Hand-over after my visit to the appliance group

The customer is a large household-appliance manufacturer. They want a floor robot that vacuums and mops, with a station that charges it and sucks its bin empty. It will carry their name and go to families with hard floors, some rugs and pets. They plan 200,000 sets a year, in the middle of the market. They reopen the price every year, and their buyer will question every part number that does the same job as another.

What they need:
- The robot cleans under furniture, so it is at most 85 mm high. Its body is at most 390 mm across and weighs under 4 kg.
- Parked together, robot and station fit in 400 mm width, 500 mm depth and 480 mm height, the cord apart.
- It runs for 3.7 hours at the lowest suction and draws 40 W at full suction. The pack is 14.4 V, which their service shops can test. It recharges overnight, in 8 hours.
- The fan gives at least 2,500 Pa. The robot holds 300 ml of dirt and 160 ml of water.
- It rubs off dried drips instead of only wetting them, and leaves rugs dry.
- It drives at 0.25 m/s, crosses 15 mm door sills, turns round in dead ends, stops at stairs and touches furniture gently.
- Owners clear hair and change worn brushes without tools.
- The station takes the bag that they already sell: 2.5 litres, with a card collar 44 mm wide.
- The station plugs into 230 V sockets without earth, and must pass the household appliance safety standard, IEC 60335.

We are a plastics moulder with an assembly line. We have no metal-cutting shop, and the line has no time for adjusting or trimming by hand.

**Design reasoning**

**What the numbers ask for**

Energy comes first. 3.7 hours from a 14.4 V pack of 5.2 Ah (75 Wh) allows 20 W on average. Four 18650 cells would halve that to 10 W, too little for fan, roller, wheels and camera together, so I take eight. In two bundles of four, end to end, they make a block of 135 x 37 x 37 mm, the largest bought part in the robot.

The hardest regular drive is up the station's ramp, whose toe rises at 10 degrees. With water aboard the robot weighs about 3.5 kg, and 3.5 x 9.81 x sin 10° = 6 N. Rolling drag comes on top.

**Fitting it under 85 mm**

A square-fronted body would sweep corners better. At 350 mm wide, though, its corners lie 247 mm from the middle, and it needs 495 mm to turn. A round body of 350 mm with its axle through the centre turns in its own width, so it is round, and a side brush does the corners.

For finding its way, a laser turret of some 20 mm on a 77 mm deck would stand 97 mm high. A camera in a shallow dish adds nothing.

The pack goes ahead of the axle with the main board flat above it. The bin lies just behind the axle, then the fan, and the water at the very rear. That rear weight would lift the front caster when the tank is full. Two steel plates, 128 x 19 x 4 mm and 75 g each, sit 116.5 mm ahead of the axle against it.

**Wheels that follow the floor**

Fixed wheels lose their grip as soon as the nose climbs something. Each wheel therefore sits on an arm that drops 27 degrees, or 56.2 x sin 27° = 25.5 mm. The arm is also the gear case, and it pivots about the motor's own axis, so the leads hardly move. A tension spring of about 19 N acts 26 mm from the pivot and presses the wheel down with 19 x 26 / 56.2 = 8.8 N.

The reduction is 61:1 in three spur stages. Two equal stages would need a 94-tooth wheel, 75 mm across at module 0.8, which is more than the 70 mm tyre. The motor's 4.5 mN m gives 4.5 x 61 x 0.8 = 0.22 N m, or 6.3 N at each tyre and 12.6 N for both, against the 6 N of the ramp. At the 1 N m peak the last mesh carries 1000 / 18 = 56 N. On a 6 mm face that is about 56 / (6 x 0.8 x 0.3) = 39 MPa in the acetal pinion, which it can take for a moment.

The same motor pinion and first gear also serve the side brush. The second gear serves the roller drive as well, so one mould makes 800,000 a year. That is my answer to the buyer's question about part numbers.

**Roller, bin and the way out**

A roller fixed in the chassis would either miss hard floors or lift the wheels on rugs. This one hangs in a tray that pivots ahead of it and lets it rise 4.7 mm and sink 1.8 mm. A 7:1 drive gives 8 x 7 x 0.86 = 48 mN m. A soft bellows joins the moving tray to the bin's well. The guard unhooks by a tab, the roller tilts out, and the side brush pulls off its shaft.

The bin is clear polycarbonate, so that its filling shows. It empties downward through two sprung doors near its ends. Air from the roller's inlet in the middle then sweeps outward both ways, where a single central port would leave the ends full. At 1 kPa the suction pushes on each 28 x 24 mm port with 0.67 N, and that opens the door.

**A mop that rubs**

A dragged cloth only wets dried drips. An eccentric of 2 mm throw moves the plate 4 mm to and fro, 480 times a minute. Two springs press it down with 2.4 N. At a friction of 0.6 that takes 1.5 N x 2 mm = 3 mN m, and the motor gives 6. A small pump feeds four holes through equal lengths of tube, so that the pad wets evenly. The whole module slides out backward.

**The station**

The robot docks nose first, because its dock receivers look forward and its rear is wet. A tower 182 mm deep standing wholly behind the parked robot would make the pair about 538 mm deep. So the tower has a foot of 75 mm and overhangs the nose. The bag sits on top with the 1300 W motor below it. Dirt runs through the ramp and up a square riser. That riser is sawn PVC tube, since a moulded one 329 mm long would need a very deep core and a heavy taper.

With no earth, the insulation has to do all the work. A fence on the spine, with the riser in front of it, parts the mains wires from the low-voltage ones, which pass above it, on its left and below it. Spine, shell, grille and bag chamber are V0 ABS, and the motor housing is V0 polypropylene.

**Making and joining**

At 200,000 a year nearly everything is injection moulded, mostly in ABS. Walls are about 2 to 3 mm, with 0.6 to 1 degree of draft, and slides are used only where a side opening or an undercut needs one. Gears are acetal or nylon. Gaskets are die-cut foam, and ballast and charging parts are stamped. Motors, fan, pump, pack, sensors, filter and bag are bought.

There are 109 thread-forming screws, all of one diameter in three lengths. Spigots locate the units on the chassis floor, so nothing is adjusted. Thirteen sockets round the main board's edge take the leads. The camera's flat cable has a loop, so the top shell can be lifted with it still plugged in.

The order is:
1. Sensors and caster go into the chassis, then the roller tray, wheels, bin well and fan.
2. The side brush drive, ballast and board follow, then the bin, top shell and bumper.
3. The pack goes in from below, under a cover with six screws, which is also how it is replaced.
4. The mop module slides in last.

**Check against the brief**

- Height: 77 mm. Met.
- Width: 350 mm over the body. Met, though the soft bristles reach 221 mm from the centre at one corner.
- Mass: 3.3 kg estimated. To be weighed.
- Parked: 358 x 450 x 463 mm, with the robot tilted on the ramp. Met with the lid shut; opening it takes about 628 mm of height.
- Pack: 14.4 V, four cells in series and two in parallel. Met.
- Run time: to be tested against the 20 W average.
- 40 W at full suction: the fan takes 25 W. At rated torque the roller delivers 6 W, the wheels nearly 4 W and the side brush 2 W. Losses and electronics would then pass 40 W, so at full suction the controller holds the drives below their ratings, within the 40 - 25 = 15 W that the fan leaves for them and the electronics. To be tested.
- Recharge: 5.2 Ah at 1 A, about 6 hours with the taper. Met on paper.
- Suction: 3,000 Pa, by the fan's rating. Met.
- Dirt: 424 ml inside less 70 ml for the filter leaves about 350 ml. Met by volume; how full it packs round the inlet is to be tested.
- Emptying: how clean the station's suction leaves the bin is to be tested.
- Water: 9,430 mm² x 19.2 mm = 180 ml. Met.
- Speed: 0.30 m/s. Met.
- Dead ends: the body turns within its own 350 mm. Met.
- Sills: missed. The bumper's edge is 14.7 mm up, so it takes a 15 mm sill for an obstacle. The caster's skids are shaped for up to 13 mm, and that climb is to be tested. Bumper, nose and skids must all rise to clear 15 mm. How far is to be worked out, and it may cost body height. The mop plate's upright front edge lifts only 4 mm and would catch on the sill behind the wheels, so it needs a ramp ahead of it.
- Dried drips: 2.4 N over 20,000 mm² is only 120 Pa. To be tested. If drips stay, the two springs must be stiffer; the motor's 6 mN m allows 5 N.
- Dry rugs: a carpet sensor can stop the pump and turn the robot away, but the pad can't lift. Rugs are vacuumed only with the pad off. The customer has yet to be asked about that; if it won't do, the plate needs a lift. To be tested.
- Stairs: six cliff sensors. To be tested.
- Gentle touch: two springs, rising from 1 to 1.6 N each over 4 mm, absorb about 10 mJ, but the robot at full speed carries 3.5 x 0.3² / 2 = 0.16 J. So when the front sensor sees something, the controller slows it to 0.07 m/s, where it carries 3.5 x 0.07² / 2 = 9 mJ. To be tested.
- Care without tools: met for guard, roller, side brush, filter and pad. Missed for the caster: it doesn't come out, so hair has to be picked out of it in place. Its roller must come out by hand; what then holds it in is to be worked out.
- Bag: in a room 125 mm high it would fill to only about 1.9 litres of its 2.5, so the room is 161 mm high. Inside the bag that gives 15,800 mm² x 159 mm = 2.5 litres, and its 44 mm card has 44.6 mm between the rails. Met.
- Mains and safety: the 230 V plug has two pins and needs no earth. IEC 60335 is to be certified. The bag chamber lies right above the motor, where plain ABS would feed a fire, so it is V0 ABS like the spine, at a slightly higher price.
- No metal cutting: the axles and the caster's stem are headed from wire, and the other metal parts are stamped, coiled or bought. Met.
- Price: not costed.

One more weak spot is the bellows, which I estimate at 1.3 N per mm of the roller's travel. The tray's own 1.6 N may then sink the roller only 1.2 mm of its 1.8 mm until the suction helps. The bellows' fold, now 0.6 mm thick, must be made thinner or deeper, and its force measured before release.

The model below doesn't have the changes for the sill yet, nor a caster roller that comes out, nor a softer bellows. The next step is to redraw bumper, nose and caster, add the ramp ahead of the mop plate, and drive over a 15 mm sill with the mop on. This holds up the robot.

design.py (build123d, millimetres) builds the pieces and their assembly, and ends with product, the parts list, where each made piece names the folder of its shop programs. Its other words: bodies: what moves as one, the first standing still; joins: how the copies of a body hold; joints: a tree, each at 0 in the pose drawn; stops: copies that meet at the end of a range; loops: pins that close a linkage; couples: gears, screws, belts and cables; followers: pushed along until they touch; rolls: how it runs on the floor; springs: their two ends; cables: drawn only; order: each copy with the way it comes from, and how far; show: about six seconds of the product at work; along: threaded on before the wire is fixed; beside: lies by the product; bends: pressed aside as the other moves; limbs: a latch, tab or flap that bends as part of its piece; yearly: how many are made in a year; spec: the ratings, loads, sizes and flows of such a product; drives: what moves each axis. Part 1 of 5:

FILE: design.py
"""Robot vacuum and mop with its self-emptying station. x is the robot's right, y its heading, z up; the origin lies on the floor under the wheel axle."""

from math import acos, asin, atan2, cos, degrees, hypot, pi, radians, sin, sqrt, tan

from build123d import *


# ---- Moulding and fastening
WALL, SHELL_WALL, BUMPER_WALL, CHASSIS_WALL, MOP_WALL, BIN_WALL, RIB = 2, 2.6, 2.4, 3, 2.5, 2.2, 1.6
DRAFT, DEEP_DRAFT = 1, 0.6
BOSS_D, PILOT_D, CLEAR_D = 6, 2.3, 3.3  # for thread-forming screws ST2.9
POST_D, POST_BORE = 9.6, 6.2  # hollow screw posts, at their tip
WASHER_D, WASHER_T = 9, 0.8  # ISO 7093 M3
PIN_GRIP, BOND_GAP = 0.02, 0.1  # interference of pins and motor shafts, below any knurl; the room round a part that is bonded in
LEAD_IN = 0.4  # chamfer on shafts
SLOT_W = BOSS_D + 0.3  # a boss runs in it
SPIGOT_D, SPIGOT_H = 5.2, 1.2  # these locate the units on the chassis floor

# ---- Robot, outside
RADIUS, HEIGHT = 175, 77
UNDERSIDE, FLOOR = 11.5, 14.5  # the chassis floor's two faces
BODY_R, BAND_Z, REAR_Y = 173.5, 60, -1  # the rear half: black wall below BAND_Z, white band above
PANEL_HALF, SEAM_Y, SEAM_GAP = 151, 66, 0.6
DECK_Z = 74.7  # lid and front panel lie on it
CEILING, RECESS_Z = DECK_Z - SHELL_WALL, DECK_Z - 2
CAMERA_AT, DISH_HALF, BEZEL_HALF, MASK_HALF, LENS_COVER_D = (0, SEAM_Y), 34, 28, 25.5, 29
BUTTON_AT, BUTTON_HALF = (63, 90), 10.5
CREST_R, GRIP_DEPTH = 167, 4  # the rim is dished from its crest toward the top; the lid overhangs it at the rear
BUMPER_Y, BUMPER_TRAVEL, BUMPER_ROCK, BUMPER_SIDE_GAP = 5, 4, 1.1, 2.8  # it rocks by BUMPER_ROCK degrees
END_R = 5  # the walls are rounded on both sides of the bumper's gap
SIDE_WINDOW, FRONT_WINDOW = (27, 70, 37, 51), (-44, 44, 32, 54)  # from, to, bottom, top
VENT_Y, VENT_Z, VENT_PITCH, VENT_H, VENTS = (-116, -10), 28, 5.5, 2.4, 4
BAY_HALF, BAY_Y, BULGE_R = 120, -96, 46  # the mop module's bay

# ---- Chassis
NOSE_R, NOSE_RAMP = 163.5, (6, 2.4)  # the nose rides up a sill on this chamfer
SHELL_POSTS, SHELL_POST_Z = [(s * x, y) for x, y in ((80, 126), (161, -10), (133, -92)) for s in (1, -1)], 64
PANEL_BOSSES, PANEL_BOSS_Z = [(s * x, y) for x, y in ((28, 139.5), (105, 90), (133.2, 71)) for s in (1, -1)], 66
CHASSIS_RIBS = [(-120, -70, 103, 103), (-96, -96, 66, 116), (-147, -106, 43, 43), (-128, -128, 43, 65), (-128, -96, 65, 65), (106, 147, 43, 43), (46, 67, -82, -82), (56, 56, -94, -76)]
SHELL_RIBS = [(-120, 120, -90, -90), (-92, 92, -122, -122), *[(x, x, -128, -68) for x in (-72, -30, 30, 72)], (-96, 20, 18, 18), (-40, -40, -2, 18), (0, 0, -2, 18)]
BATTERY, BATTERY_Y, BATTERY_ROOF = (135, 37, 37), 85, 50.5  # 8 cells 18650
BATTERY_PLUG, BATTERY_PLUG_Y = (14, 9), 76
COVER_BOSSES = [(s * x, y) for x, y in ((79, 100), (27, 113), (45, 61.5)) for s in (1, -1)]
PAD_X, PAD_Y, PLINTH_Z, PAD, PAD_T, PAD_LEG, PAD_TAG_W, PAD_NOTCH = 41, 130, 8, (18, 12), 0.4, 10.5, 4, (6, 2.2)  # charging pads
BALLAST, BALLAST_R, BALLAST_Y, BALLAST_SCREW_X, BALLAST_HOLE_D, BALLAST_Z = (128, 19, 4), 3, 116.5, 57, 4, 35  # two plates keep the caster down with a full tank
CLIFF = (16, 7, 9)
CLIFF_PLACES = [(150, 68), (150, 112), (152, 21.5), (152, 158.5), (163, -11.5), (163, 191.5)]  # radius, bearing
FLOOR_SENSORS, FLOOR_SENSOR_D = [(-43, 114.5), (43, 114.5)], 11  # carpet, floor tracking
OBSTACLE_X, OBSTACLE_Y, OBSTACLE_Z = 38, 146, 36
WALL_SENSOR_AT = (138, 48)
SPEAKER_AT, SPEAKER_D = (-118, 84), 28
BOARD_Z, BOARD_T, BOARD_SCREWS = 59, 1.6, [(-62, 73), (56, 73), (-62, 99), (48, 99)]
BOARD_OUTLINE = [(-72, 68), (-22, 68), (-22, 84), (22, 84), (22, 61), (34, 49), (34, 26), (72, 26), (72, 124), (62, 134), (-62, 134), (-72, 124)]
SOCKETS = {  # each one's mouth on the board's edge, and the bearing that it faces
    "battery": (34, 37.5, 180), "mop": (72, 35, 0), "right wheel": (72, 52, 0), "side brush": (72, 66.5, 0), "fan": (72, 79, 0), "right sensors": (72, 114, 0), "charge": (53, 134, 90),
    "obstacle sensor": (-42, 134, 90), "left sensors": (-72, 114, 180), "speaker": (-72, 100, 180), "left wheel": (-72, 86, 180), "roller": (-30, 68, 270), "camera": (0, 84, 270)}
SWITCH_AT, SWITCH_PIN_PITCH, SWITCH_TRAVEL, BUTTON_TRAVEL, BUTTON_PLAY, TACT_H = (54, 35), 4.7, 4, 0.3, 0.4, 5
HINGE_X, HINGE_Y, HINGE_Z, HINGE_W, HINGE_PIN_D, LID_OPEN = 121, 78, 72.5, 13, 4, 95

# ---- Bumper guides
STRIP_Z, STRIP_R = FLOOR + 0.2, 164.5
STRIP_TOP = STRIP_Z + WALL
GUIDE_TOP, LEDGE = STRIP_TOP + 0.5, 5.5
STRIP_POST_R, STRIP_POST_ANGLES, STRIP_POST_Z = 167, (5, 71, 109, 175), 66
GUIDES = [(73, 141), (-73, 141)]  # each side slides back by itself
TONGUE_Y, TONGUE_PLAY = 29, 2.6  # the strip's ends lie under shelves of the wheel housings, and give sideways
BUMPER_SPRING_X, BUMPER_SPRING_Y, BUMPER_SPRING_D, BUMPER_SPRING_WIRE, BUMPER_SPRING_L = 27, 144, 5, 0.35, 18
DETECTOR, PLUNGER_OUT, PLUNGER_PRESSED = (8, 10, 7), 7.3, 3.6  # detector switch: across, along its plunger, high; 3.6 of its 4 mm are used
BUMPER_SWITCH_AT, BUMPER_SWITCH_GAP = (90, 126.5), 0.6  # its face, and the free way before its plunger

# ---- Gears: module, pinion's teeth, wheel's teeth
STAGE_1, STAGE_2, STAGE_3 = (0.5, 12, 46), (0.6, 12, 51), (0.8, 12, 45)
ROLLER_STAGE_1, ROLLER_STAGE_2 = (0.6, 17, 51), (0.8, 12, 28)
PRESSURE_ANGLE, SHIFT, BACKLASH = 20, 0.3, 0.2  # shift and backlash in modules
CASE_H, GEAR_PIN_D, GEAR_PIN_L, GEAR_PIN_Z, PIN_BOSS_D, GEAR_PLAY = 14, 2, 16, -1.05, 4, 0.25
INNER_LAYER, OUTER_LAYER, FIRST_WHEEL_TOP = (2.5, 8.5), (9.5, 13.5), 6
MOTOR_370 = (24.4, 30.8, 6.4, 2, 8, 8.5)  # can, length, boss, shaft, shaft's length, screw radius
MOTOR_385 = (27.7, 37.8, 10, 2.3, 13, 8)

# ---- Drive wheels
WHEEL_D, TYRE_W, WHEEL_X, RIM_D, RIM_HUB_Z, TREADS = 70, 20, 118, 58, -6.3, 18
ARM_X, ARM_DROP, ARM_NOSE_R, ARM_TAIL_R, SLEEVE_D, STUB_D = 130, 27, 21.2, 14, 28, 8
ARM_TAIL_EAR, ARM_NOSE_EAR, SPRING_LUG, SPRING_INSET = 18.5, 23.6, 26, 5.4
THRUST_RIB = (5, 3, 5)  # on the inner pivot: how far it stands in from the case, its face's height, and its lead-in
WHEEL_SPRING_D, WHEEL_SPRING_WIRE, SPRING_PEG_D, SPRING_BAR_Y, SPRING_SLOT_W = 6.5, 0.8, 4, 14, 7.4
HOUSING, HOUSING_Z, HUMP_Z = (104, 151.5, -81, 40), 67.5, 72
HOUSING_BOSSES = [(101.5, -22), (154, 8), (112, -83.5)]
DROP_SWITCH_X, DROP_LEVER, DROP_TOUCH_Z = 144.2, 10, 50.56  # so near the pivot, the plunger is out only at the end of the drop
AXLE_STEPS = ((9, -22.5, -21), (5.95, -21, 2.4), (5, 2.4, 8.9), (3.95, 8.9, 14))  # diameter, from, to

# ---- Caster
CASTER_Y, CASTER_WELL_D, CASTER_ROOF, CASTER_SLEEVE_Z = 131, 42, 32, 44
CASTER_TRAIL, CASTER_D, CASTER_W, STEM_D = 6, 22, 16, 4
SKIRT_Z, SKID_Z, SKID_SLOPE = 13, 4, 25  # three skids lift the roller onto a sill

# ---- Main roller
ROLLER_Y, ROLLER_D, TRAY_HALF, TRAY_R, TRAY_Z = 26, 36, 82, 21.5, 5.5
VANES, VANE_TWIST, CORE_D, DRIVE_HEX, ROLLER_PILOT_D = 6, 30, 18, 6.6, 13
TRAY_PIVOT, TRAY_ARM_X, TRAY_FLOAT, TRAY_DROP = (68, 22), 75.5, 6.5, 2.5  # the roller rises 4.7 and sinks 1.8
ROLLER_MOTOR_ANGLE, INLET = 58, (-30, 30, 24, 40)
GUARD_SKIDS, LIP_Y = (-68, -34, 0, 34, 68), 8.5
ROLLER_EARS, HOOK_X, HOOK_W, HOOK_H = [(-2, 23), (-9, -21.5)], 52, 10, 13  # ears: along and across the gear train, from the roller's axis

# ---- Side brush
BRUSH_AT, BRUSH_REACH, BRUSH_CASE_Z, BRUSH_TRAIN = (108, 98), 75, 35, (-58, -103, 162)  # train: bearings from gear to gear
BRUSH_FEET, BRUSH_SHAFT_D, BRUSH_HUB_D = [(101, 120.4), (130, 51.4), (85.3, 84)], 8, 11

# ---- Bin and fan
WELL, WELL_BOSSES = (-84, 84, -64, -5.4), [(s * 89, y) for y in (-9.5, -56) for s in (1, -1)]  # inside, at the floor
BIN_RIM, BIN_TOP, BIN_CHAMFER, OUTLET, FILTER = 64.9, 66, 1.5, (-34, 34, 21, 31), (88, 10, 48.2)
PORT_X, PORT_Y, PORT, PORT_LAND = 66, -42, (28, 24), 3  # emptying ports
DOOR_HINGE, DOOR_T, DOOR_SEAL_T, DOOR_OPEN, DOOR_PIN_L = (-56, 12.3), 1.8, 1, 50, 32
DOOR_WIRE, DOOR_COIL_R, DOOR_COILS, DOOR_COIL_PITCH, DOOR_LEGS = 0.5, 1.45, 12, 0.55, ((60, 5.5), (83.5, 4.5))  # each leg: where it leaves the coil, and its length
HANDLE_Y, HANDLE_Z, HANDLE_HALF = -34, 71, 77
CATCH_X, CATCH_Y, CATCH_Z, CATCH_W, CATCH_BARB = 84.4, -26, 53, 14, (0.8, 8)  # the bin lid's catches; off the middle, they let the bin in one way only
SEAL_LIP, FOLD, FOAM_T, GASKET_T = (0.8, 3.1), (0.6, 5.5), 4.5, 1.5  # wall and depth of the lips and of the bellows' fold
FAN_Y, FAN_Z, FAN_D, FAN_SCREW_R, FAN_SCREW_ANGLES = -106, 38, 64, 36, (30, 190, 290)
EXHAUST, EXHAUST_BOSSES = (-100, -46, -92.8, -73), [(-56, -70.5), (-94, -70.5)]

# ---- Mop module
MOP_Z, TANK_Z, TANK_TOP, TANK_R, TANK_WALL = FLOOR + 0.2, 34, 55, 172.5, 1.8
MOP_MOTOR_AT, MOP_THROW, ECCENTRIC_D, YOKE_X = (4, -163.5, 22.5), 2, 9, (-5.8, 2)  # the yoke lies on the middle line
MOP_POSTS = [(s * x, y) for x, y in ((103, -108), (47, -152)) for s in (1, -1)]
TANK_BOSSES, FILL_AT, FILL_D, DRAIN_AT = [(62, -148), (-62, -148)], (88, -120), 16, (-38, -146)
PUMP_AT, PUMP, TUBE_D, DRIP_HOLES = (-80, -124), (36, 14), 3, [(x, -140) for x in (-88, -48, 48, 88)]
MOP_PAD_T, MOP_PLATE_R, MOP_FRONT_Y, MOP_PLUG_X, LATCH_TRAVEL, LATCH_SPAN = 3, 170.5, -77, 78, 1.3, 64
MOP_RISE, MOP_SINK = 4, 1.5  # the plate floats on its posts
MOP_TAB_X, MOP_TAB_Y, MOP_TAB_RAMP = (8, 16), (-146, -162), (4, 1.4)  # two tabs of the chassis carry the module under its latch
MOP_SPRINGS, MOP_SPRING_D, MOP_SPRING_WIRE, MOP_SPRING_L = [(60, -107.5), (-60, -107.5)], 7, 0.45, 26

# ---- Station; its own origin lies on the floor under the middle of its back
STATION_AT = (420, 330, 0)
TOWER_HALF, TOWER_DEPTH, TOWER_FRONT_R, SPINE_DEPTH, TOWER_WALL = 95, 182, 80, 52, 2.4
TOWER_TOP, BAND_TOP, STATION_H = 448, 457, 463
RAMP_HALF, RAMP_DEPTH, RAMP_BOTTOM, RAMP_TOP, RAMP_KNEE_Y, RAMP_SLOPE = 152, 400, 0.5, 43, -85, 7.1
TOE_Z, TOE_SLOPE = 1.1, 10  # the ramp's feathered end
FOOT_DEPTH, FOOT_R, FOOT_BACK_Y, SOFFIT_Z, SOFFIT_SLOPE, SOFFIT_BAND = 75, 28, -22, 129, 16.5, 19
GRILLE_SLOTS, GRILLE_PITCH, LIGHT_SLOT = 21, 7, (18, 1.6)
DOCK_Y, TRACK_X, TRACK_RIBS = -262, 104, 10  # where the robot's axle stands
COLLAR, COLLAR_H, COLLAR_WALL, PORT_RIM_H, CARRIER, DISH_DEPTH = (66, 48), 11, 1.3, 1.5, (122, 50), 5
COLLAR_FOLD, COLLAR_SKIN, COLLAR_LIP = 3.5, 0.8, 1
CONTACT_W, CONTACT_T, CONTACT_BEND_R, CONTACT_FLANK, CONTACT_CROWN = 11, 0.4, 1, 22, (2.5, 4)  # crown: half its length, and its height
RISER_Y, RISER_D, RISER_R, RISER_WALL, RISER_TOP = -41, 32, 3, 1.5, 372
CHAMBER_HALF, CHAMBER_Z, BAG_H, BAG_LEAD_AT = 77, 280, 161, (-21.5, -50)  # the bag holds 2.5 litres
BAG_MOUTH_Z, CARD_HALF, CARD_Y, BAG_SWITCH_AT = 16.5, 22, (-20.6, -19.2), (-14, -27, 3.5)  # from the riser's top
LID_RIBS = [*[(-x, x, y, y) for x, y in ((68, -50), (70, -80), (70, -110), (60, -140))], *[(x, x, -156, -30) for x in (-45, -15, 15, 45)]]
SUCTION_Y, SUCTION_D, SUCTION_Z, SUCTION_SCREW_R = -116, 104, 177, 61
SUCTION_HOLE_D, SUCTION_HOLE_PITCH, MOTOR_FILTER, STAND_OFF = 9, 11, (82, 6), 10  # 36 holes; fins hold the bag off the filter
MOTOR_BRIDGE, MOUNT, MOUNT_T = (44, 22), (56, 34), 5  # the motor's bearing bridge is keyed in its rubber mount
SPINE_POSTS = [(s * x, z, y) for x, z, y in ((83, 421, -122), (83, 215, -122), (74, 100, -59)) for s in (1, -1)]  # x, z, tip
SPINE_SCREWS, CHAMBER_SCREWS, GRILLE_BOSSES = [(x, -8) for x in (-78, -28, 28, 78)], [(34, 432), (-34, 432)], [(32, -87), (-32, -87)]
SPINE_RIBS = [*[(-80, 80, z, z) for z in (240, 280, 320, 360, 396)], *[(x, x, 240, 402) for x in (-72, -24, 24, 72)]]
MAINS_FENCE = [(12, 12, 113, 220), (12, 18, 113, 113)]  # with the riser, it parts the mains on the right from the low voltage
BASE_BOSSES = [(s * x, y) for x, y in ((53, -12), (50, -82), (120, -195), (25.5, -285)) for s in (1, -1)]
RAMP_RIBS = [*[(x, x, -265, -195) for x in (-24, 24)], *[(-24, 24, y, y) for y in (-250, -210)], (108, 140, -225, -225), (-140, -108, -225, -225)]
WAY_OUTSIDE, WAY_INSIDE = [(97, -327), (97, -215), (87, -185), (87, -44), (67, -24)], [(35, -327), (35, -235), (63, -185), (63, -68), (53, -58)]  # the right half of the dirt's way
SUPPLY_AT, SUPPLY_HOLES, STATION_BOARD_AT, STATION_BOARD = (47, 196), (44.5, 69.9), (44, 110), (46, 84)
STATION_SOCKETS = {"mains": (-17, 36), "supply in": (-17, 25), "motor": (-17, 14), "supply out": (-17, -7), "contacts": (-17, -16), "bag": (-18.5, -27.5), "beacon": (-6, -37)}  # pin 1, on the board
BEACON_Y, BEACON_Z, BEACON_BOARD, BEACON_PITCH, BEACON_SCREW_X, BAFFLE_DEPTH = -62, 62, (84, 16), 10, 28, 10.4
PLUG_AT, PLUG_D, CORD_D = (-52, 60), 36.5, 5.6
CORD_AT, CONTACT_LEAD_AT, STATION_HINGE, STATION_HINGE_X = (76, 135), (-36, -67), (-9.5, 456), 28

# ---- Sizes that follow from those above
AXLE_Z, ROLLER_Z = WHEEL_D / 2, ROLLER_D / 2
BOARD_TOP = BOARD_Z + BOARD_T


def centres(stage):
    return stage[0] * (stage[1] + stage[2]) / 2


def polar(radius, angle, about=(0, 0)):
    return about[0] + radius * cos(radians(angle)), about[1] + radius * sin(radians(angle))


def swung(point, angle, about):
    u, v = point[0] - about[0], point[1] - about[1]
    return polar(hypot(u, v), degrees(atan2(v, u)) + angle, about)


RAMP_RISE, TOE_RISE = tan(radians(RAMP_SLOPE)), tan(radians(TOE_SLOPE))
TOE_Y = (RAMP_TOP - TOE_Z - RAMP_KNEE_Y * RAMP_RISE - RAMP_DEPTH * TOE_RISE) / (TOE_RISE - RAMP_RISE)  # where the two slopes meet


def ramp_z(y):
    return min(TOE_Z + (y + RAMP_DEPTH) * TOE_RISE, RAMP_TOP + (y - RAMP_KNEE_Y) * RAMP_RISE, RAMP_TOP)


def soffit_z(y):
    return SOFFIT_Z + (FOOT_BACK_Y - y) * tan(radians(SOFFIT_SLOPE))


ARM_L = centres(STAGE_1) + centres(STAGE_2) + centres(STAGE_3)
ARM_AXES = [(0, 0), (centres(STAGE_1), 0), (centres(STAGE_1) + centres(STAGE_2), 0), (ARM_L, 0)]  # from the motor to the wheel
ARM_EARS = [(-ARM_TAIL_EAR, 0), (ARM_L + ARM_NOSE_EAR, 0)]
ROLLER_AXES = [(-centres(ROLLER_STAGE_1) - centres(ROLLER_STAGE_2), 0), (-centres(ROLLER_STAGE_2), 0), (0, 0)]
ROLLER_CASE_EARS = [polar(17.2, 200, ROLLER_AXES[0]), (-13, 20.6)]
BRUSH_AXES = [BRUSH_AT]
for stage, bearing in zip((STAGE_3, STAGE_2, STAGE_1), BRUSH_TRAIN):
    BRUSH_AXES.insert(0, polar(centres(stage), bearing, BRUSH_AXES[0]))
STRIP_POSTS = [polar(STRIP_POST_R, a) for a in STRIP_POST_ANGLES]
FAN_SCREWS = [polar(FAN_SCREW_R, a, (0, FAN_Y)) for a in FAN_SCREW_ANGLES]
SUCTION_SCREWS = [polar(SUCTION_SCREW_R, a, (0, SUCTION_Y)) for a in (40, 140, 212, 328)]
DROP_SWITCH_Y, DROP_Z = DROP_LEVER - ARM_L, DROP_TOUCH_Z + PLUNGER_OUT - PLUNGER_PRESSED
TRAY_BOSSES = [(s * (TRAY_ARM_X + 6.4), TRAY_PIVOT[0] + 4.7) for s in (1, -1)]
DOOR_Y = DOOR_HINGE[0] + 2.5 + PORT_LAND + PORT[1] / 2  # the middle of port and door

# ---- Frames of the sub-assemblies
SIDE, FRONT = Plane.YZ, Plane.XZ  # sketches of (y, z) along +x, and of (x, z) along -y
ARM_FRAMES = [Location(Plane((s * ARM_X, -ARM_L, AXLE_Z), (0, 1, 0), (s, 0, 0))) for s in (1, -1)]
ROLLER_PLANE = Plane((-TRAY_HALF, ROLLER_Y, ROLLER_Z), (0, *polar(-1, ROLLER_MOTOR_ANGLE)), (-1, 0, 0))
BRUSH_PLANE = Plane((*BRUSH_AT, BRUSH_CASE_Z), (1, 0, 0), (0, 0, -1))
RAMP_PLANE = Plane((0, DOCK_Y + PAD_Y, ramp_z(DOCK_Y + PAD_Y)), (1, 0, 0), (0, *polar(1, 90 + RAMP_SLOPE)))
PORT_PLANE = Plane((0, DOCK_Y + PORT_Y, ramp_z(DOCK_Y + PORT_Y)), (1, 0, 0), RAMP_PLANE.z_dir)


def in_brush_case(points):
    return [(x - BRUSH_AT[0], BRUSH_AT[1] - y) for x, y in points]


# ================================================================ Sketches and features


def rect(x0, x1, y0, y1, r=0):
    with BuildSketch() as s:
        with Locations(((x0 + x1) / 2, (y0 + y1) / 2)):
            RectangleRounded(abs(x1 - x0), abs(y1 - y0), r) if r else Rectangle(abs(x1 - x0), abs(y1 - y0))
    return s.sketch


def rects(w, h, points=((0, 0),), r=0):
    with BuildSketch() as s:
        with Locations(*points):
            RectangleRounded(w, h, r) if r else Rectangle(w, h)
    return s.sketch


def discs(d, points=((0, 0),)):
    with BuildSketch() as s:
        with Locations(*points):
            Circle(d / 2)
    return s.sketch


def hexagon(across_flats, points=((0, 0),)):
    with BuildSketch() as s:
        with Locations(*points):
            RegularPolygon(across_flats / 2, 6, major_radius=False)
    return s.sketch


def polygon(*points, r=0):
    """Corners (x, y), or (x, y, radius) where that one is rounded."""
    with BuildSketch() as s:
        with BuildLine():
            Polyline(*[p[:2] for p in points], close=True)
        make_face()
        for p in points:
            if radius := p[2] if len(p) > 2 else r:
                fillet(s.vertices().sort_by_distance((*p[:2], 0))[0], radius)
    return s.sketch


def shaped(outline, plus=(), less=(), within=None):
    with BuildSketch() as s:
        add(outline)
        for more in plus:
            add(more)
        for cut in less:
            add(cut, mode=Mode.SUBTRACT)
        if within:
            add(within, mode=Mode.INTERSECT)
    return s.sketch


def inset(outline, by):
    if not by:
        return outline
    with BuildSketch() as s:
        add(outline)
        offset(amount=-by, kind=Kind.INTERSECTION)
    return s.sketch


def squircle(half, at=(0, 0), grow=0):
    """The product's rounded square: four flat arcs, and four corner arcs tangent to them."""
    c, corner = 0.23 * half, 0.74 * half
    side = ((half - c) ** 2 + c * c - corner * corner) / (2 * (half - c - corner))
    turn = degrees(atan2(c, c + side - half))
    with BuildSketch() as s:
        with BuildLine():
            for a in (0, 90, 180, 270):
                CenterArc(polar(half - side, a, at), side + grow, a - turn, 2 * turn)
                CenterArc(polar(c * sqrt(2), a + 45, at), corner + grow, a + turn, 90 - 2 * turn)
        make_face()
    return s.sketch


def hull(*circles):
    """A band round circles ((x, y), radius), which are given anticlockwise."""
    pairs = list(zip(circles, circles[1:] + circles[:1]))
    normals = [degrees(atan2(b[1] - a[1], b[0] - a[0]) - acos((r - q) / hypot(b[0] - a[0], b[1] - a[1]))) for (a, r), (b, q) in pairs]
    with BuildSketch() as s:
        with BuildLine():
            for k, ((a, r), (b, q)) in enumerate(pairs):
                CenterArc(a, r, normals[k - 1], (normals[k] - normals[k - 1]) % 360)
                Line(polar(r, normals[k], a), polar(q, normals[k], b))
        make_face()
    return s.sketch


def slots(width, length, points):
    """Slots along y, whose centres lie length apart."""
    with BuildSketch() as s:
        with Locations(*points):
            SlotCenterToCenter(length, width, rotation=90)
    return s.sketch


def teeth(module, count, shift):
    """An involute spur gear with a tooth on +x."""
    pitch, angle = module * count / 2, radians(PRESSURE_ANGLE)
    base, tip, root = pitch * cos(angle), pitch + module * (1 + shift), pitch - module * (1.25 - shift)
    half = (pi / 2 + 2 * shift * tan(angle) - BACKLASH / 2) / count + tan(angle) - angle
    start = max(base, root)
    flank = [(r, degrees(half - tan(acos(base / r)) + acos(base / r))) for r in (start, 0.55 * start + 0.45 * tip, tip)]
    with BuildSketch() as s:
        with BuildLine():
            for k in range(count):
                a, foot = 360 * k / count, flank[0][1]
                for side in (-1, 1):
                    ThreePointArc(*[polar(r, a + side * w) for r, w in flank])
                    if start > root:
                        Line(polar(root, a + side * foot), polar(start, a + side * foot))
                Line(polar(tip, a - flank[2][1]), polar(tip, a + flank[2][1]))
                Line(polar(root, a + foot), polar(root, a + 360 / count - foot))
        make_face()
    return s.sketch


def drafted(outline, z0, z1, draft=DRAFT, on=Plane.XY):
    """The outline, true at z0, carried to z1. It narrows on the way by the draft; a negative draft widens it."""
    way, solids = on.z_dir * (1 if z1 > z0 else -1), []
    for face in outline.faces():
        solid = Solid.extrude(on.offset(z0) * face, way * abs(z1 - z0))
        if draft:
            walls = [f for f in solid.faces() if abs(f.normal_at().dot(way)) < 0.5]
            solid = solid.draft(walls, Plane(on.offset(z0).origin, z_dir=way), draft)
        solids.append(solid)
    return solids


def pad(outline, z0, z1, draft=DRAFT, on=Plane.XY):
    add(drafted(outline, z0, z1, draft, on))


def pocket(outline, z0, z1, draft=DRAFT, on=Plane.XY):
    add(drafted(outline, z0, z1, draft, on), mode=Mode.SUBTRACT)


def trim_to(outline, z0, z1, draft=0, on=Plane.XY):
    add(drafted(outline, z0, z1, draft, on), mode=Mode.INTERSECT)


def holes(d, points, z0, z1, on=Plane.XY):
    pocket(discs(d, points), z0, z1, 0, on)


def pilots(points, mouth, end, on=Plane.XY):
    """Holes for thread-forming screws; deep ones taper."""
    deep = abs(end - mouth) > 9.5
    pocket(discs(PILOT_D + 0.08 * deep, points), mouth, end, DEEP_DRAFT * deep, on)


def seat(d, points, floor, mouth):
    """A bore that is true for 3 above its floor, and opens from there to its mouth."""
    true_to = floor + (3 if mouth > floor else -3)
    holes(d, points, floor, true_to)
    pocket(discs(d, points), true_to, mouth, -DRAFT)


def ribs(lines, root, tip, on=Plane.XY):
    """Ribs along x or y, each given as (x0, x1, y0, y1)."""
    for x0, x1, y0, y1 in lines:
        pad(rect(x0 - RIB / 2, x1 + RIB / 2, y0 - RIB / 2, y1 + RIB / 2), root, tip, DEEP_DRAFT, on)


def bosses(points, root, tip, pilot_to, on=Plane.XY):
    """Screw bosses, cored from the tip down to pilot_to."""
    pad(discs(BOSS_D - 0.2, points), tip, root, -DEEP_DRAFT, on)
    pilots(points, tip, pilot_to, on)


def feet(points):
    """Spigots under bosses that stand on the chassis floor."""
    pad(discs(SPIGOT_D, points), FLOOR, FLOOR - SPIGOT_H, 8)
    pocket(discs(3, points), FLOOR - SPIGOT_H, FLOOR, 14)


def posts(points, root, tip, mouth, on=Plane.XY):
    """Hollow posts. The screw goes in at the mouth, and its head bears one wall short of the tip."""
    ledge = tip + (WALL if root > tip else -WALL)
    pad(discs(POST_D, points), tip, root, -DEEP_DRAFT, on)
    pocket(discs(POST_BORE, points), ledge, mouth, -DEEP_DRAFT, on)
    holes(CLEAR_D, points, ledge, tip, on)


def pin_cores(d, at, inner):
    """Two holes in line along x, from inner outward, and the ways that their cores draw."""
    return [(drafted(discs(d, [at]), s * inner, s * 200, 0, SIDE)[0], way) for s, way in ((1, "+X"), (-1, "-X"))]


def core_out(cores):
    add([core for core, _ in cores], mode=Mode.SUBTRACT)


def turned(*profile):
    """A body of revolution about z, from corners (radius, z) or (radius, z, fillet)."""
    with BuildPart() as body:
        revolve(Plane.XZ * polygon(*profile), Axis.Z)
    return body.part


def cradle(radius, at, reach):
    """A round seat, with drafted cheeks that run up (or down) by reach."""
    return hull((at, radius), ((at[0], at[1] + reach), radius + abs(reach) * 0.03))


def both(x, y):
    return [(x, y), (-x, y)]


def window(sizes, grow=0):
    a, b, low, high = sizes
    return rect(a - grow, b + grow, low - grow, high + grow, 2.5 + grow)


# ================================================================ Robot: chassis and covers


def bay_outline(grow=0):
    """The mop module's bay, which bulges round the fan."""
    half, front = BAY_HALF + grow, BAY_Y + grow
    return shaped(rect(-half, half, -200, front), less=[hull(((0, FAN_Y), BULGE_R - grow), ((0, 0), BULGE_R - grow))])


def vent_cores(side):
    """The exhaust slots in one side wall, carried on outward."""
    with BuildPart() as cores:
        for k in range(VENTS):
            pad(rect(*VENT_Y, VENT_Z + k * VENT_PITCH, VENT_Z + k * VENT_PITCH + VENT_H), side * 110, side * 230, 0, SIDE)
        holes(2 * (BODY_R - CHASSIS_WALL - 1), [(0, 0)], 0, HEIGHT)
    return cores.part


def cliff_locations():
    return [Rot(Z=bearing - 90) * Pos(0, radius) for radius, bearing in CLIFF_PLACES]


def sockets(w, h, locations, top):
    """Walls on the chassis floor round parts of w by h."""
    with BuildPart() as socket:
        pad(rects(w + 3, h + 3, r=1), FLOOR, top)
        pocket(rects(w + BOND_GAP, h + BOND_GAP), FLOOR, top, -DEEP_DRAFT)
    add([place * socket.part for place in locations])


def make_chassis():
    bay_w, bay_d = BATTERY[0] + 1.5, BATTERY[1] + 1.5
    with BuildPart() as chassis:
        # rear wall, floor, and the wall round the mop bay
        add(turned((0, UNDERSIDE), (BODY_R - 2.5, UNDERSIDE), (BODY_R, FLOOR), (BODY_R - 0.5, BAND_Z), (0, BAND_Z)))
        trim_to(rect(-BODY_R - 0.6, BODY_R + 0.6, -200, REAR_Y, END_R), UNDERSIDE, BAND_Z, DEEP_DRAFT)
        pocket(shaped(discs(2 * (BODY_R - CHASSIS_WALL - 0.4)), less=[bay_outline(CHASSIS_WALL)]), FLOOR, BAND_Z, -DEEP_DRAFT)
        pocket(bay_outline(), FLOOR, BAND_Z, -DEEP_DRAFT)
        pocket(shaped(bay_outline(), within=rect(6 - BAY_HALF, BAY_HALF - 6, -200, 0)), UNDERSIDE, FLOOR, 0)  # two ledges carry the mop module
        (root, tip), (run, fall) = MOP_TAB_Y, MOP_TAB_RAMP
        for s in (1, -1):  # and two tabs beside its yoke keep its rear up
            pad(polygon((root, UNDERSIDE), (root, FLOOR), (tip + run, FLOOR), (tip, FLOOR - fall), (tip, UNDERSIDE)), s * MOP_TAB_X[0], s * MOP_TAB_X[1], 0, SIDE)
        with BuildPart():
            add(turned((0, UNDERSIDE), (NOSE_R - NOSE_RAMP[0], UNDERSIDE), (NOSE_R, UNDERSIDE + NOSE_RAMP[1]), (NOSE_R, FLOOR), (0, FLOOR)))
            trim_to(rect(-200, 200, -10, 200), UNDERSIDE, FLOOR)
        add([vent_cores(1), vent_cores(-1)], mode=Mode.SUBTRACT)
        pocket(rects(16, 8, [(MOP_PLUG_X, BAY_Y + 2)]), 20, BAND_Z, -DEEP_DRAFT)
        # battery bay and caster well, both open below
        pad(rects(bay_w + 2 * CHASSIS_WALL, bay_d + 2 * WALL, [(0, BATTERY_Y)], 4), FLOOR, BATTERY_ROOF + WALL, DEEP_DRAFT)
        pad(discs(CASTER_WELL_D + 4.4, [(0, CASTER_Y)]), FLOOR, CASTER_ROOF + WALL)
        pad(discs(STEM_D + 4.5, [(0, CASTER_Y)]), CASTER_ROOF + WALL, CASTER_SLEEVE_Z)
        ribs(CHASSIS_RIBS, FLOOR, FLOOR + 14)
        ribs([(x, x, BATTERY_Y + bay_d / 2 + 1.2, y - 2.5) for x, y in both(BALLAST_SCREW_X, BALLAST_Y)], FLOOR, BALLAST_Z - 0.5)
        pad(rects(PAD[0] + 1, PAD[1] + 1, both(PAD_X, PAD_Y), 1.5), PLINTH_Z, UNDERSIDE, -30)
        for x in (s * PAD_X + side * (PAD[0] / 2 - 1) for s in (1, -1) for side in (1, -1)):  # skids before the pads
            pad(polygon((PAD_Y + PAD[1] / 2 + 0.5, PLINTH_Z), (PAD_Y + 15, UNDERSIDE), (PAD_Y + PAD[1] / 2 + 0.5, UNDERSIDE)), x - RIB / 2, x + RIB / 2, 0, SIDE)
        pad(discs(7, [(0, PORT_Y)]), PLINTH_Z, UNDERSIDE, -30)  # under the sprue
        pocket(discs(4, [(0, PORT_Y)]), PLINTH_Z + CHASSIS_WALL, FLOOR, -30)
        bosses(BOARD_SCREWS, BATTERY_ROOF + WALL, BOARD_Z, BATTERY_ROOF)
        pocket(rects(bay_w, bay_d, [(0, BATTERY_Y)], 2), UNDERSIDE, BATTERY_ROOF, DEEP_DRAFT)
        pocket(rects(BATTERY_PLUG[0] + BOND_GAP, BATTERY_PLUG[1] + BOND_GAP, [(0, BATTERY_PLUG_Y)]), BATTERY_ROOF, BATTERY_ROOF + WALL, 0)
        pocket(discs(CASTER_WELL_D, [(0, CASTER_Y)]), UNDERSIDE, CASTER_ROOF)
        holes(STEM_D + 0.2, [(0, CASTER_Y)], CASTER_ROOF, CASTER_SLEEVE_Z)
        # posts and bosses
        posts(SHELL_POSTS, FLOOR, SHELL_POST_Z, UNDERSIDE)
        bosses(COVER_BOSSES, FLOOR, FLOOR + 7, UNDERSIDE)
        pad(discs(4.4, GUIDES), UNDERSIDE, UNDERSIDE + NOSE_RAMP[1], -45)  # these cover the screws' points
        bosses(GUIDES, FLOOR, GUIDE_TOP, UNDERSIDE)
        bosses(TRAY_BOSSES, FLOOR, TRAY_PIVOT[1] + 1.7, UNDERSIDE)
        bosses(both(BALLAST_SCREW_X, BALLAST_Y), FLOOR, BALLAST_Z, UNDERSIDE + WALL)
        bosses(both(OBSTACLE_X, OBSTACLE_Y), FLOOR, OBSTACLE_Z, UNDERSIDE + WALL)
        bosses(BRUSH_FEET, FLOOR, BRUSH_CASE_Z - CASE_H - WALL, UNDERSIDE)
        holes(CLEAR_D, BRUSH_FEET, UNDERSIDE, BRUSH_CASE_Z)
        # saddles for the swing arms and the roller tray, and seats for the bumper's springs
        for s in (1, -1):
            pad(rect(s * (ARM_X - 8), s * (ARM_X - 5), -ARM_L - 14.6, -ARM_L + 14.6), FLOOR, AXLE_Z - 5)
            holes(SLEEVE_D + 0.4, [(-ARM_L, AXLE_Z)], s * (ARM_X - 9), s * (ARM_X - 4), SIDE)
            pad(rect(s * (HOUSING[1] - 4.7), s * (HOUSING[1] - 1), -ARM_L - 6, -ARM_L + 6), FLOOR, AXLE_Z - 0.3)
            holes(STUB_D + 0.4, [(-ARM_L, AXLE_Z)], s * (HOUSING[1] - 5), s * HOUSING[1], SIDE)
            pad(rect(s * (TRAY_ARM_X + 1.8), s * (TRAY_ARM_X + 4.6), TRAY_PIVOT[0] - 4, TRAY_PIVOT[0] + 3.2), FLOOR, TRAY_PIVOT[1] + 1.5)
            pocket(cradle(1.6, TRAY_PIVOT, 4), s * TRAY_ARM_X, s * (TRAY_ARM_X + 5), 0, SIDE)
            pad(rects(8.6, 9, [(s * BUMPER_SPRING_X, BUMPER_SPRING_Y + 2.5)]), FLOOR, STRIP_TOP + 7)
            pocket(cradle(BUMPER_SPRING_D / 2 + 0.2, (s * BUMPER_SPRING_X, STRIP_TOP + 3), 8), -BUMPER_SPRING_Y, -BUMPER_SPRING_Y - 8, 0, FRONT)
            pocket(polygon(*[(s * x, y) for x, y in ((106, -41.4), (129, -41.4), (129, -60), (146.6, -60), (146.6, 5), (149, 8), (149, 37), (106, 37))]), UNDERSIDE, FLOOR, 0)
        # sockets for the sensors and the speaker
        sockets(*CLIFF[:2], cliff_locations(), FLOOR + 5)
        sockets(*DETECTOR[:2], [Pos(x, y - DETECTOR[1] / 2) for x, y in both(*BUMPER_SWITCH_AT)], FLOOR + 2)
        sockets(16, 6, [Pos(MOP_PLUG_X, BAY_Y + 6)], FLOOR + 4)
        pad(discs(FLOOR_SENSOR_D + 3.4, FLOOR_SENSORS), FLOOR, FLOOR + 5)
        pocket(discs(FLOOR_SENSOR_D + 0.1, FLOOR_SENSORS), FLOOR, FLOOR + 5, -DEEP_DRAFT)
        pad(discs(SPEAKER_D + 3.4, [SPEAKER_AT]), FLOOR, FLOOR + 3)
        holes(SPEAKER_D + 0.2, [SPEAKER_AT], FLOOR, FLOOR + 3)
        # openings in the floor
        holes(3, [SPEAKER_AT] + [polar(7, 45 * k, SPEAKER_AT) for k in range(8)], UNDERSIDE, FLOOR)
        holes(FLOOR_SENSOR_D - 2, FLOOR_SENSORS, UNDERSIDE, FLOOR)
        pocket(Sketch() + [place * rects(CLIFF[0] - 3, CLIFF[1] - 2) for place in cliff_locations()], UNDERSIDE, FLOOR, 0)
        pocket(rect(-TRAY_HALF - 19.5, TRAY_HALF + 3, -2.6, ROLLER_Y + 28, 2), UNDERSIDE, FLOOR, 0)
        pocket(rects(PORT[0] + 2 * PORT_LAND + 1.2, PORT[1] + 14.4, both(PORT_X, PORT_Y), 2), UNDERSIDE, FLOOR, 0)
        pocket(rects(PAD[0] - 2, PAD[1] - 1.4, both(PAD_X, PAD_Y - 0.2), 1), PLINTH_Z + WALL, FLOOR, -DRAFT)
        pocket(rects(PAD_TAG_W + 1, 1.8, both(PAD_X, PAD_Y - PAD[1] / 2 + 0.5)), PLINTH_Z, FLOOR, -DRAFT)
        holes(BRUSH_HUB_D + 1.5, [BRUSH_AT], UNDERSIDE, FLOOR)
        holes(CLEAR_D, floor_screws(), UNDERSIDE, FLOOR)
        holes(SPIGOT_D + 0.1, floor_screws(), FLOOR - SPIGOT_H - 0.1, FLOOR)
    return chassis.part


def floor_screws():
    """The units that are screwed to the floor from below."""
    return [p for at in HOUSING_BOSSES for p in both(*at)] + WELL_BOSSES + FAN_SCREWS + EXHAUST_BOSSES


def cover_outline():
    return polygon((-88, 57), (88, 57), (88, 108), (66, 120.8), (-66, 120.8), (-88, 108), r=4)


def make_bottom_cover():
    with BuildPart() as cover:
        pad(cover_outline(), UNDERSIDE, UNDERSIDE - 0.6, 0)
        pad(cover_outline(), UNDERSIDE - 0.6, UNDERSIDE - WALL, 45)
        pocket(cradle(CASTER_WELL_D / 2, (0, CASTER_Y), 30), UNDERSIDE - WALL, UNDERSIDE, 0)
        holes(FLOOR_SENSOR_D - 2, FLOOR_SENSORS, UNDERSIDE - WALL, UNDERSIDE)
        holes(CLEAR_D, COVER_BOSSES, UNDERSIDE - WALL, UNDERSIDE)
        holes(7, BRUSH_FEET, UNDERSIDE - WALL, UNDERSIDE)
        pad(rects(1.2, BATTERY[1] - 6, [(x, BATTERY_Y) for x in (-54, -18, 18, 54)]), UNDERSIDE, UNDERSIDE + 1)  # the pack lies on these ribs
    return cover.part


def shell_body(wall):
    """The top shell's outside, or with a wall the room under it."""
    with BuildPart() as body:
        add(turned((0, BAND_Z), (BODY_R - wall, BAND_Z), (BODY_R - wall - 0.3, HEIGHT - 1.4 - wall, 5.5 - wall), (CREST_R, HEIGHT - 0.4 - wall), (PANEL_HALF - 8, HEIGHT - 5.8 - wall), (0, HEIGHT - 5.8 - wall)))
        trim_to(rect(wall - BODY_R - 0.4, BODY_R + 0.4 - wall, -200, REAR_Y + 0.3 - wall, END_R - wall), BAND_Z, HEIGHT, DEEP_DRAFT)
        pocket(squircle(PANEL_HALF, grow=0.5 + wall), DECK_Z - wall, HEIGHT, 0)
        pad(shaped(squircle(PANEL_HALF, grow=-0.4 - wall), within=rect(-200, 200, GRIP_DEPTH - PANEL_HALF + wall, 200)), DECK_Z - 6.7, DECK_Z - wall)
    return body.part


def make_top_shell():
    skirt_z = DECK_Z - 6.7
    with BuildPart() as shell:
        add(shell_body(0))
        pad(shaped(squircle(PANEL_HALF, (0, LEDGE - BUMPER_SIDE_GAP), BUMPER_SIDE_GAP), within=rect(-200, 200, 12, 200)), skirt_z, skirt_z + WALL, 0)  # closes the bumper's gap, and stops it
        add(shell_body(SHELL_WALL), mode=Mode.SUBTRACT)
        pocket(rect(-HOUSING[1] - 2, HOUSING[1] + 2, -10, 1), BAND_Z, skirt_z, 0)
        # the camera's recess
        pad(squircle(BEZEL_HALF, CAMERA_AT, 2.2), CEILING, RECESS_Z - WALL, 0)
        pocket(squircle(BEZEL_HALF, CAMERA_AT, 0.1), DECK_Z, RECESS_Z, 0)
        holes(16.4, [CAMERA_AT], RECESS_Z - WALL, RECESS_Z)
        bosses(both(14, SEAM_Y), RECESS_Z - WALL, RECESS_Z - 9, RECESS_Z)
        ribs(SHELL_RIBS, CEILING, CEILING - 4.5)
        # bosses, and cups for those of the front panel
        bosses(SHELL_POSTS + both(*WALL_SENSOR_AT), CEILING + 1.9, SHELL_POST_Z, CEILING)
        pad(discs(BOSS_D + 4.4, PANEL_BOSSES), CEILING, PANEL_BOSS_Z - WALL)
        for points, room in ((PANEL_BOSSES[:2], 0), (PANEL_BOSSES[2:], 0.8)):  # the middle two locate the panel
            pocket(discs(BOSS_D + 0.6 + room, points), DECK_Z, PANEL_BOSS_Z)
            holes(CLEAR_D + room, points, PANEL_BOSS_Z - WALL, PANEL_BOSS_Z)
        # hinge seats
        pad(rects(HINGE_W + 11, HINGE_PIN_D + 4, both(HINGE_X, HINGE_Y)), CEILING, HINGE_Z - 4)
        for s in (1, -1):
            pocket(cradle(HINGE_PIN_D / 2 + 0.15, (HINGE_Y, HINGE_Z), 5), s * (HINGE_X - HINGE_W / 2 - 3.5), s * (HINGE_X + HINGE_W / 2 + 3.5), 0, SIDE)
        pocket(rects(HINGE_W + 0.6, 36, both(HINGE_X, HINGE_Y - 12)), HINGE_Z - 4, DECK_Z, -DEEP_DRAFT)
        # openings for the bin, the switch and the button
        pocket(inset(rect(*WELL, 4), -0.8), CEILING, DECK_Z, 0)
        pocket(catch_room(), CEILING, DECK_Z, 0)
        pocket(rects(17.6 + SWITCH_TRAVEL, 11.6, [SWITCH_AT], 1), CEILING, DECK_Z, 0)
        pocket(squircle(BUTTON_HALF, BUTTON_AT, 2), CEILING, DECK_Z, 0)
    return shell.part


def top_plate(y0, y1, lean=0):
    """One side of the seam of the rounded-square top, with its half of the camera's dish."""
    with BuildPart() as plate:
        pad(squircle(PANEL_HALF), DECK_Z, HEIGHT - 0.8, 0)
        pad(squircle(PANEL_HALF), HEIGHT - 0.8, HEIGHT, 55)
        dish_z = DECK_Z + 0.7
        pocket(squircle(BEZEL_HALF, CAMERA_AT, 0.4), DECK_Z, dish_z, 0)
        pocket(squircle(BEZEL_HALF, CAMERA_AT, 0.4), dish_z, HEIGHT, -degrees(atan2(DISH_HALF - BEZEL_HALF - 0.4, HEIGHT - dish_z)))
        trim_to(rect(-200, 200, y0, y1), DECK_Z, HEIGHT, lean)
    return plate.part


def make_front_panel():
    with BuildPart() as panel:
        add(top_plate(SEAM_Y + SEAM_GAP / 2, 200, 8))  # the lid swings past this edge
        pocket(squircle(BUTTON_HALF, BUTTON_AT, 0.3), DECK_Z, HEIGHT, 0)
        bosses(PANEL_BOSSES, DECK_Z, PANEL_BOSS_Z, DECK_Z - 0.8)
    return panel.part


def make_lid():
    with BuildPart() as lid:
        add(top_plate(-200, SEAM_Y - SEAM_GAP / 2))
        pocket(shaped(rect(-200, 200, -200, -90), less=[squircle(PANEL_HALF, grow=-3)]), DECK_Z, DECK_Z + 1, 0)  # for a fingertip
    return lid.part


def make_lid_hinge():  # a gooseneck about z, with the lid toward -x
    lid_z, neck, back = DECK_Z - HINGE_Z, (13.1, 17.1), 2.8
    arm = (lid_z - (HINGE_Y - SEAM_Y - SEAM_GAP / 2) * tan(radians(LID_OPEN - 90))) * cos(radians(LID_OPEN - 90))
    profile = shaped(discs(2 * neck[1]), less=[discs(2 * neck[0])], within=rect(-20, back, -20, lid_z))
    profile = shaped(profile, plus=[rect(-arm, back, -neck[0] - 1, 0), rect(-28, -neck[0] - 1, lid_z - 3.4, lid_z), discs(HINGE_PIN_D)])
    with BuildPart() as hinge:
        for s in (1, -1):
            pad(profile, 0, s * HINGE_W / 2, DEEP_DRAFT)
            pad(discs(HINGE_PIN_D - 0.2), s * HINGE_W / 2, s * (HINGE_W / 2 + 3), 0)
    return hinge.part


def make_camera_bezel():
    with BuildPart() as bezel:
        pad(squircle(BEZEL_HALF), 0, 2.7, 0)
        pocket(squircle(MASK_HALF, grow=0.1), 0, 2.7, 0)
    return bezel.part


def make_camera_mask():
    with BuildPart() as mask:
        pad(squircle(MASK_HALF), 0, 2.5, 0)
        holes(LENS_COVER_D + 0.2, [(0, 0)], 2, 2.5)
        pocket(discs(22), 2, 1, 65)
        holes(16.4, [(0, 0)], 0, 2)
    return mask.part


def make_lens_cover():
    with BuildPart() as cover:
        pad(discs(LENS_COVER_D), 0, 0.5, 0)
    return cover.part


def make_button():  # z = 0 is the panel's underside
    with BuildPart() as button:
        pad(squircle(BUTTON_HALF), -BUTTON_PLAY, HEIGHT - DECK_Z, 0)
        pad(squircle(BUTTON_HALF, grow=1.3), -BUTTON_PLAY, -BUTTON_PLAY - 1.2, 0)
        pocket(squircle(BUTTON_HALF, grow=-1.6), -BUTTON_PLAY - 1.2, 0.5, 0)
        pad(discs(3), 0.5, BOARD_TOP + TACT_H - DECK_Z)
    return button.part


def make_switch_slider():  # z = 0 is the top of the switch's lever
    with BuildPart() as slider:
        pad(rects(16, 10, r=0.8), 0, 1.4, 0)
        pad(rects(1.5, 8, [(-4, 0), (0, 0), (4, 0)]), 1.4, 1.9, 0)
        pad(rects(6.6, 5.6), 0, -3, 0)
        pocket(rects(4 + BOND_GAP, 3 + BOND_GAP), -3, 0, 0)
    return slider.part


def bumper_body(wall):
    """The bumper as a whole ring; with a wall, the room inside it."""
    return turned((0, STRIP_TOP), (RADIUS - wall, STRIP_TOP), (RADIUS - wall - 0.65, HEIGHT - 1 - wall, 6 - wall), (CREST_R, HEIGHT - wall), (PANEL_HALF - 2, HEIGHT - 4 - wall), (0, HEIGHT - 4 - wall))


def bumper_ends():
    return rect(-RADIUS - 1, RADIUS + 1, BUMPER_Y, 200, END_R)


def window_cores():
    """The three openings in the bumper's wall, carried on outward, and the ways that they draw."""
    cores = []
    for sizes, plane, a, b, way in ((SIDE_WINDOW, SIDE, 150, 230, "+X"), (SIDE_WINDOW, SIDE, -150, -230, "-X"), (FRONT_WINDOW, FRONT, -160, -230, "+Y")):
        with BuildPart() as core:
            pad(window(sizes), a, b, 0, plane)
            holes(2 * (RADIUS - BUMPER_WALL - 1.5), [(0, 0)], 0, HEIGHT)
        cores.append((core.part, way))
    return cores

def make_bumper():
    with BuildPart() as bumper:
        add(bumper_body(0))
        add(bumper_body(BUMPER_WALL), mode=Mode.SUBTRACT)
        pad(discs(BOSS_D - 0.2, STRIP_POSTS), STRIP_POST_Z, HEIGHT - 1.4, -DEEP_DRAFT)
        holes(PILOT_D, STRIP_POSTS, STRIP_POST_Z, HEIGHT - 2.6)
        with BuildPart():  # these ribs take a knock to the top shell
            pad(rects(RIB, 20, [(x, PANEL_HALF + LEDGE + BUMPER_TRAVEL + 10) for x in (-5, 0, 5)]), HEIGHT - 9, HEIGHT, -DEEP_DRAFT)
            add(bumper_body(1), mode=Mode.INTERSECT)
        pocket(squircle(PANEL_HALF, (0, BUMPER_TRAVEL + 1 - BUMPER_SIDE_GAP), BUMPER_SIDE_GAP), BAND_Z, HEIGHT + 1, 0)
        trim_to(bumper_ends(), STRIP_TOP, HEIGHT + 1, DEEP_DRAFT)
        core_out(window_cores())
    return bumper.part


def pane(sizes, plane, a, b):
    """A dark pane, flush with the bumper, with a flange behind its wall."""
    with BuildPart() as flange:
        pad(window(sizes, 2), a, b, 0, plane)
        add(bumper_body(BUMPER_WALL), mode=Mode.INTERSECT)
    with BuildPart() as glass:
        pad(window(sizes, -0.15), a, b, 0, plane)
        add(bumper_body(0), mode=Mode.INTERSECT)
        add(flange.part)
        add(bumper_body(BUMPER_WALL + 1.2), mode=Mode.SUBTRACT)
    return glass.part


def make_side_window_right():
    return pane(SIDE_WINDOW, SIDE, 140, 180)


def make_side_window_left():
    return pane(SIDE_WINDOW, SIDE, -140, -180)


def make_front_window():
    return pane(FRONT_WINDOW, FRONT, -150, -180)


def make_bumper_strip():
    seats = both(BUMPER_SPRING_X, BUMPER_SPRING_Y + BUMPER_SPRING_L)
    pressers = both(BUMPER_SWITCH_AT[0], BUMPER_SWITCH_AT[1] + PLUNGER_OUT + BUMPER_SWITCH_GAP + WALL / 2)
    runs = [(x, y + BUMPER_TRAVEL / 2) for x, y in GUIDES]
    tongues = [rect(s * (HOUSING[1] + TONGUE_PLAY), s * RADIUS, TONGUE_Y - 6, TONGUE_Y + 6, 2) for s in (1, -1)]
    lugs = [discs(POST_D + 2, STRIP_POSTS), rects(10.5, 21, [(x, y + 3) for x, y in runs], 2), rects(10, 9, seats), rects(12, 10, [(x, y + 3.5) for x, y in pressers]), *tongues]
    with BuildPart() as strip:
        ring = shaped(discs(2 * RADIUS), less=[discs(2 * STRIP_R)])
        pad(shaped(ring, plus=lugs, within=shaped(discs(2 * RADIUS), within=bumper_ends())), STRIP_Z, STRIP_TOP, 0)
        pocket(slots(SLOT_W, BUMPER_TRAVEL - SLOT_W + BOSS_D - 0.1, runs), STRIP_Z, STRIP_TOP, 0)
        lip = shaped(discs(2 * (RADIUS - BUMPER_WALL - 0.2)), less=[discs(2 * (RADIUS - BUMPER_WALL - 0.2 - WALL)), discs(60, [BRUSH_AT])], within=rect(-200, 200, BUMPER_Y + 6, 200))
        pad(lip, STRIP_TOP, STRIP_TOP + 12, DEEP_DRAFT)
        posts(STRIP_POSTS, STRIP_TOP, STRIP_POST_Z, STRIP_Z)
        pad(rects(8.6, 6, [(x, y - 1) for x, y in seats]), STRIP_TOP, STRIP_TOP + 7)
        for x, y in seats:
            pocket(cradle(BUMPER_SPRING_D / 2 + 0.2, (x, STRIP_TOP + 3), 8), -y, 5 - y, 0, FRONT)
        pad(rects(8, WALL, pressers), STRIP_TOP, STRIP_TOP + 6, DEEP_DRAFT)  # these press the switches
    return strip.part


def make_ballast():
    with BuildPart() as ballast:
        pad(rects(*BALLAST[:2], r=BALLAST_R), 0, BALLAST[2], 0)
        holes(BALLAST_HOLE_D, both(BALLAST_SCREW_X, 0), 0, BALLAST[2])
    return ballast.part


def bent_strip(points, thickness, radius):
    """The side view of a strip whose middle line runs through points; radius is inside the bends."""
    with BuildSketch() as s:
        with BuildLine():
            FilletPolyline(*points, radius=radius + thickness / 2)
        trace(line_width=thickness)
    return s.sketch


def make_charging_pad():  # the solder tag stands up through the floor
    tag_y = -PAD[1] / 2 + PAD_T / 2
    with BuildPart() as charging_pad:
        pad(shaped(rects(*PAD, r=1), less=[rects(PAD_NOTCH[0], 2 * PAD_NOTCH[1], [(0, -PAD[1] / 2)])]), 0, PAD_T, 0)
        pad(bent_strip([(tag_y + 3, PAD_T / 2), (tag_y, PAD_T / 2), (tag_y, PAD_LEG)], PAD_T, PAD_T), -PAD_TAG_W / 2, PAD_TAG_W / 2, 0, SIDE)
    return charging_pad.part


def switch_pins():
    return [(SWITCH_AT[0] + SWITCH_PIN_PITCH * k, SWITCH_AT[1]) for k in (-1, 0, 1)]


def make_main_board():
    with BuildPart() as board:
        pad(polygon(*BOARD_OUTLINE), 0, BOARD_T, 0)
        holes(3.2, BOARD_SCREWS, 0, BOARD_T)
        holes(1.6, switch_pins(), 0, BOARD_T)
    return board.part


# ================================================================ Gears and their cases; z = 0 is the motor's face


def gear_case(outline, axes, motor, ears, screw_angle=90):
    """A tray that carries the motor and the gears' pins."""
    pad(outline, 0, CASE_H)
    pad(discs(BOSS_D + 0.4, ears), 0, CASE_H)
    pocket(inset(outline, WALL), WALL, CASE_H, -DEEP_DRAFT)
    pilots(ears, CASE_H, 0)
    holes(motor[2] + 0.1, axes[:1], 0, WALL)
    holes(2.8, motor_screws(axes, motor, screw_angle), 0, WALL)
    pad(discs(PIN_BOSS_D, axes[1:-1]), 0, GEAR_PIN_Z - 0.9)
    holes(GEAR_PIN_D - PIN_GRIP, axes[1:-1], GEAR_PIN_Z, WALL)


def gear_cover(outline, axes, ears):
    pad(shaped(outline, plus=[discs(BOSS_D + 0.4, ears)]), CASE_H, CASE_H + WALL, 0)
    holes(CLEAR_D, ears, CASE_H, CASE_H + WALL)
    holes(GEAR_PIN_D + 0.1, axes[1:-1], CASE_H, GEAR_PIN_Z + GEAR_PIN_L + 0.05)


def motor_screws(axes, motor, angle):
    return [polar(s * motor[5], angle, axes[0]) for s in (1, -1)]


def pinion_of(stage):
    return teeth(stage[0], stage[1], SHIFT)


def wheel_of(stage):
    return teeth(stage[0], stage[2], -SHIFT)


def web(stage, hub_d, z0, z1):
    """Cores a gear out between its hub and its rim."""
    pocket(shaped(discs(stage[0] * (stage[2] - 3.1) - 3.6), less=[discs(hub_d)]), z0, z1)


def make_motor_pinion():
    with BuildPart() as pinion:
        pad(pinion_of(STAGE_1), INNER_LAYER[0], INNER_LAYER[1] - 1, 0)
        holes(MOTOR_370[3] - PIN_GRIP, [(0, 0)], 0, CASE_H)
    return pinion.part


def make_first_gear():
    with BuildPart() as gear:
        pad(wheel_of(STAGE_1), INNER_LAYER[0] + 0.3, FIRST_WHEEL_TOP, 0)
        web(STAGE_1, 6, INNER_LAYER[0] + 0.3, 4.2)
        pad(pinion_of(STAGE_2), FIRST_WHEEL_TOP, CASE_H - GEAR_PLAY, 0)
        pad(discs(5), WALL + GEAR_PLAY, 3, 0)
        holes(GEAR_PIN_D + 0.15, [(0, 0)], 0, CASE_H)
    return gear.part


def make_second_gear():
    with BuildPart() as gear:
        pad(wheel_of(STAGE_2), *OUTER_LAYER, 0)
        web(STAGE_2, 6.5, OUTER_LAYER[1], OUTER_LAYER[0] + WALL)
        pad(pinion_of(STAGE_3), WALL + GEAR_PLAY, OUTER_LAYER[0], 0)
        pad(discs(5), OUTER_LAYER[1], CASE_H - GEAR_PLAY, 0)
        holes(GEAR_PIN_D + 0.15, [(0, 0)], 0, CASE_H)
    return gear.part


def output_gear(stage, hub_d):
    pad(wheel_of(stage), *INNER_LAYER, 0)
    web(stage, hub_d, INNER_LAYER[0], INNER_LAYER[0] + 2)
    web(stage, hub_d, INNER_LAYER[1], INNER_LAYER[1] - 2)


def make_wheel_gear():
    with BuildPart() as gear:
        output_gear(STAGE_3, 10)
        pad(discs(9), WALL + 0.4, INNER_LAYER[1] + 0.3, 0)
        holes(AXLE_STEPS[2][0] - 0.08, [(0, 0)], 0, CASE_H)
    return gear.part


def mesh_angles(axes, stages):
    """How far each gear is turned, from the output back to the motor, so that teeth meet gaps."""
    angles = [0]
    for (_, pinion, wheel), a, b in reversed(list(zip(stages, axes, axes[1:]))):
        line = degrees(atan2(a[1] - b[1], a[0] - b[0]))
        angles.insert(0, line + 180 + 180 / pinion - (angles[0] - line) * wheel / pinion)
    return [Pos(*at) * Rot(Z=angle) for at, angle in zip(axes, angles)]
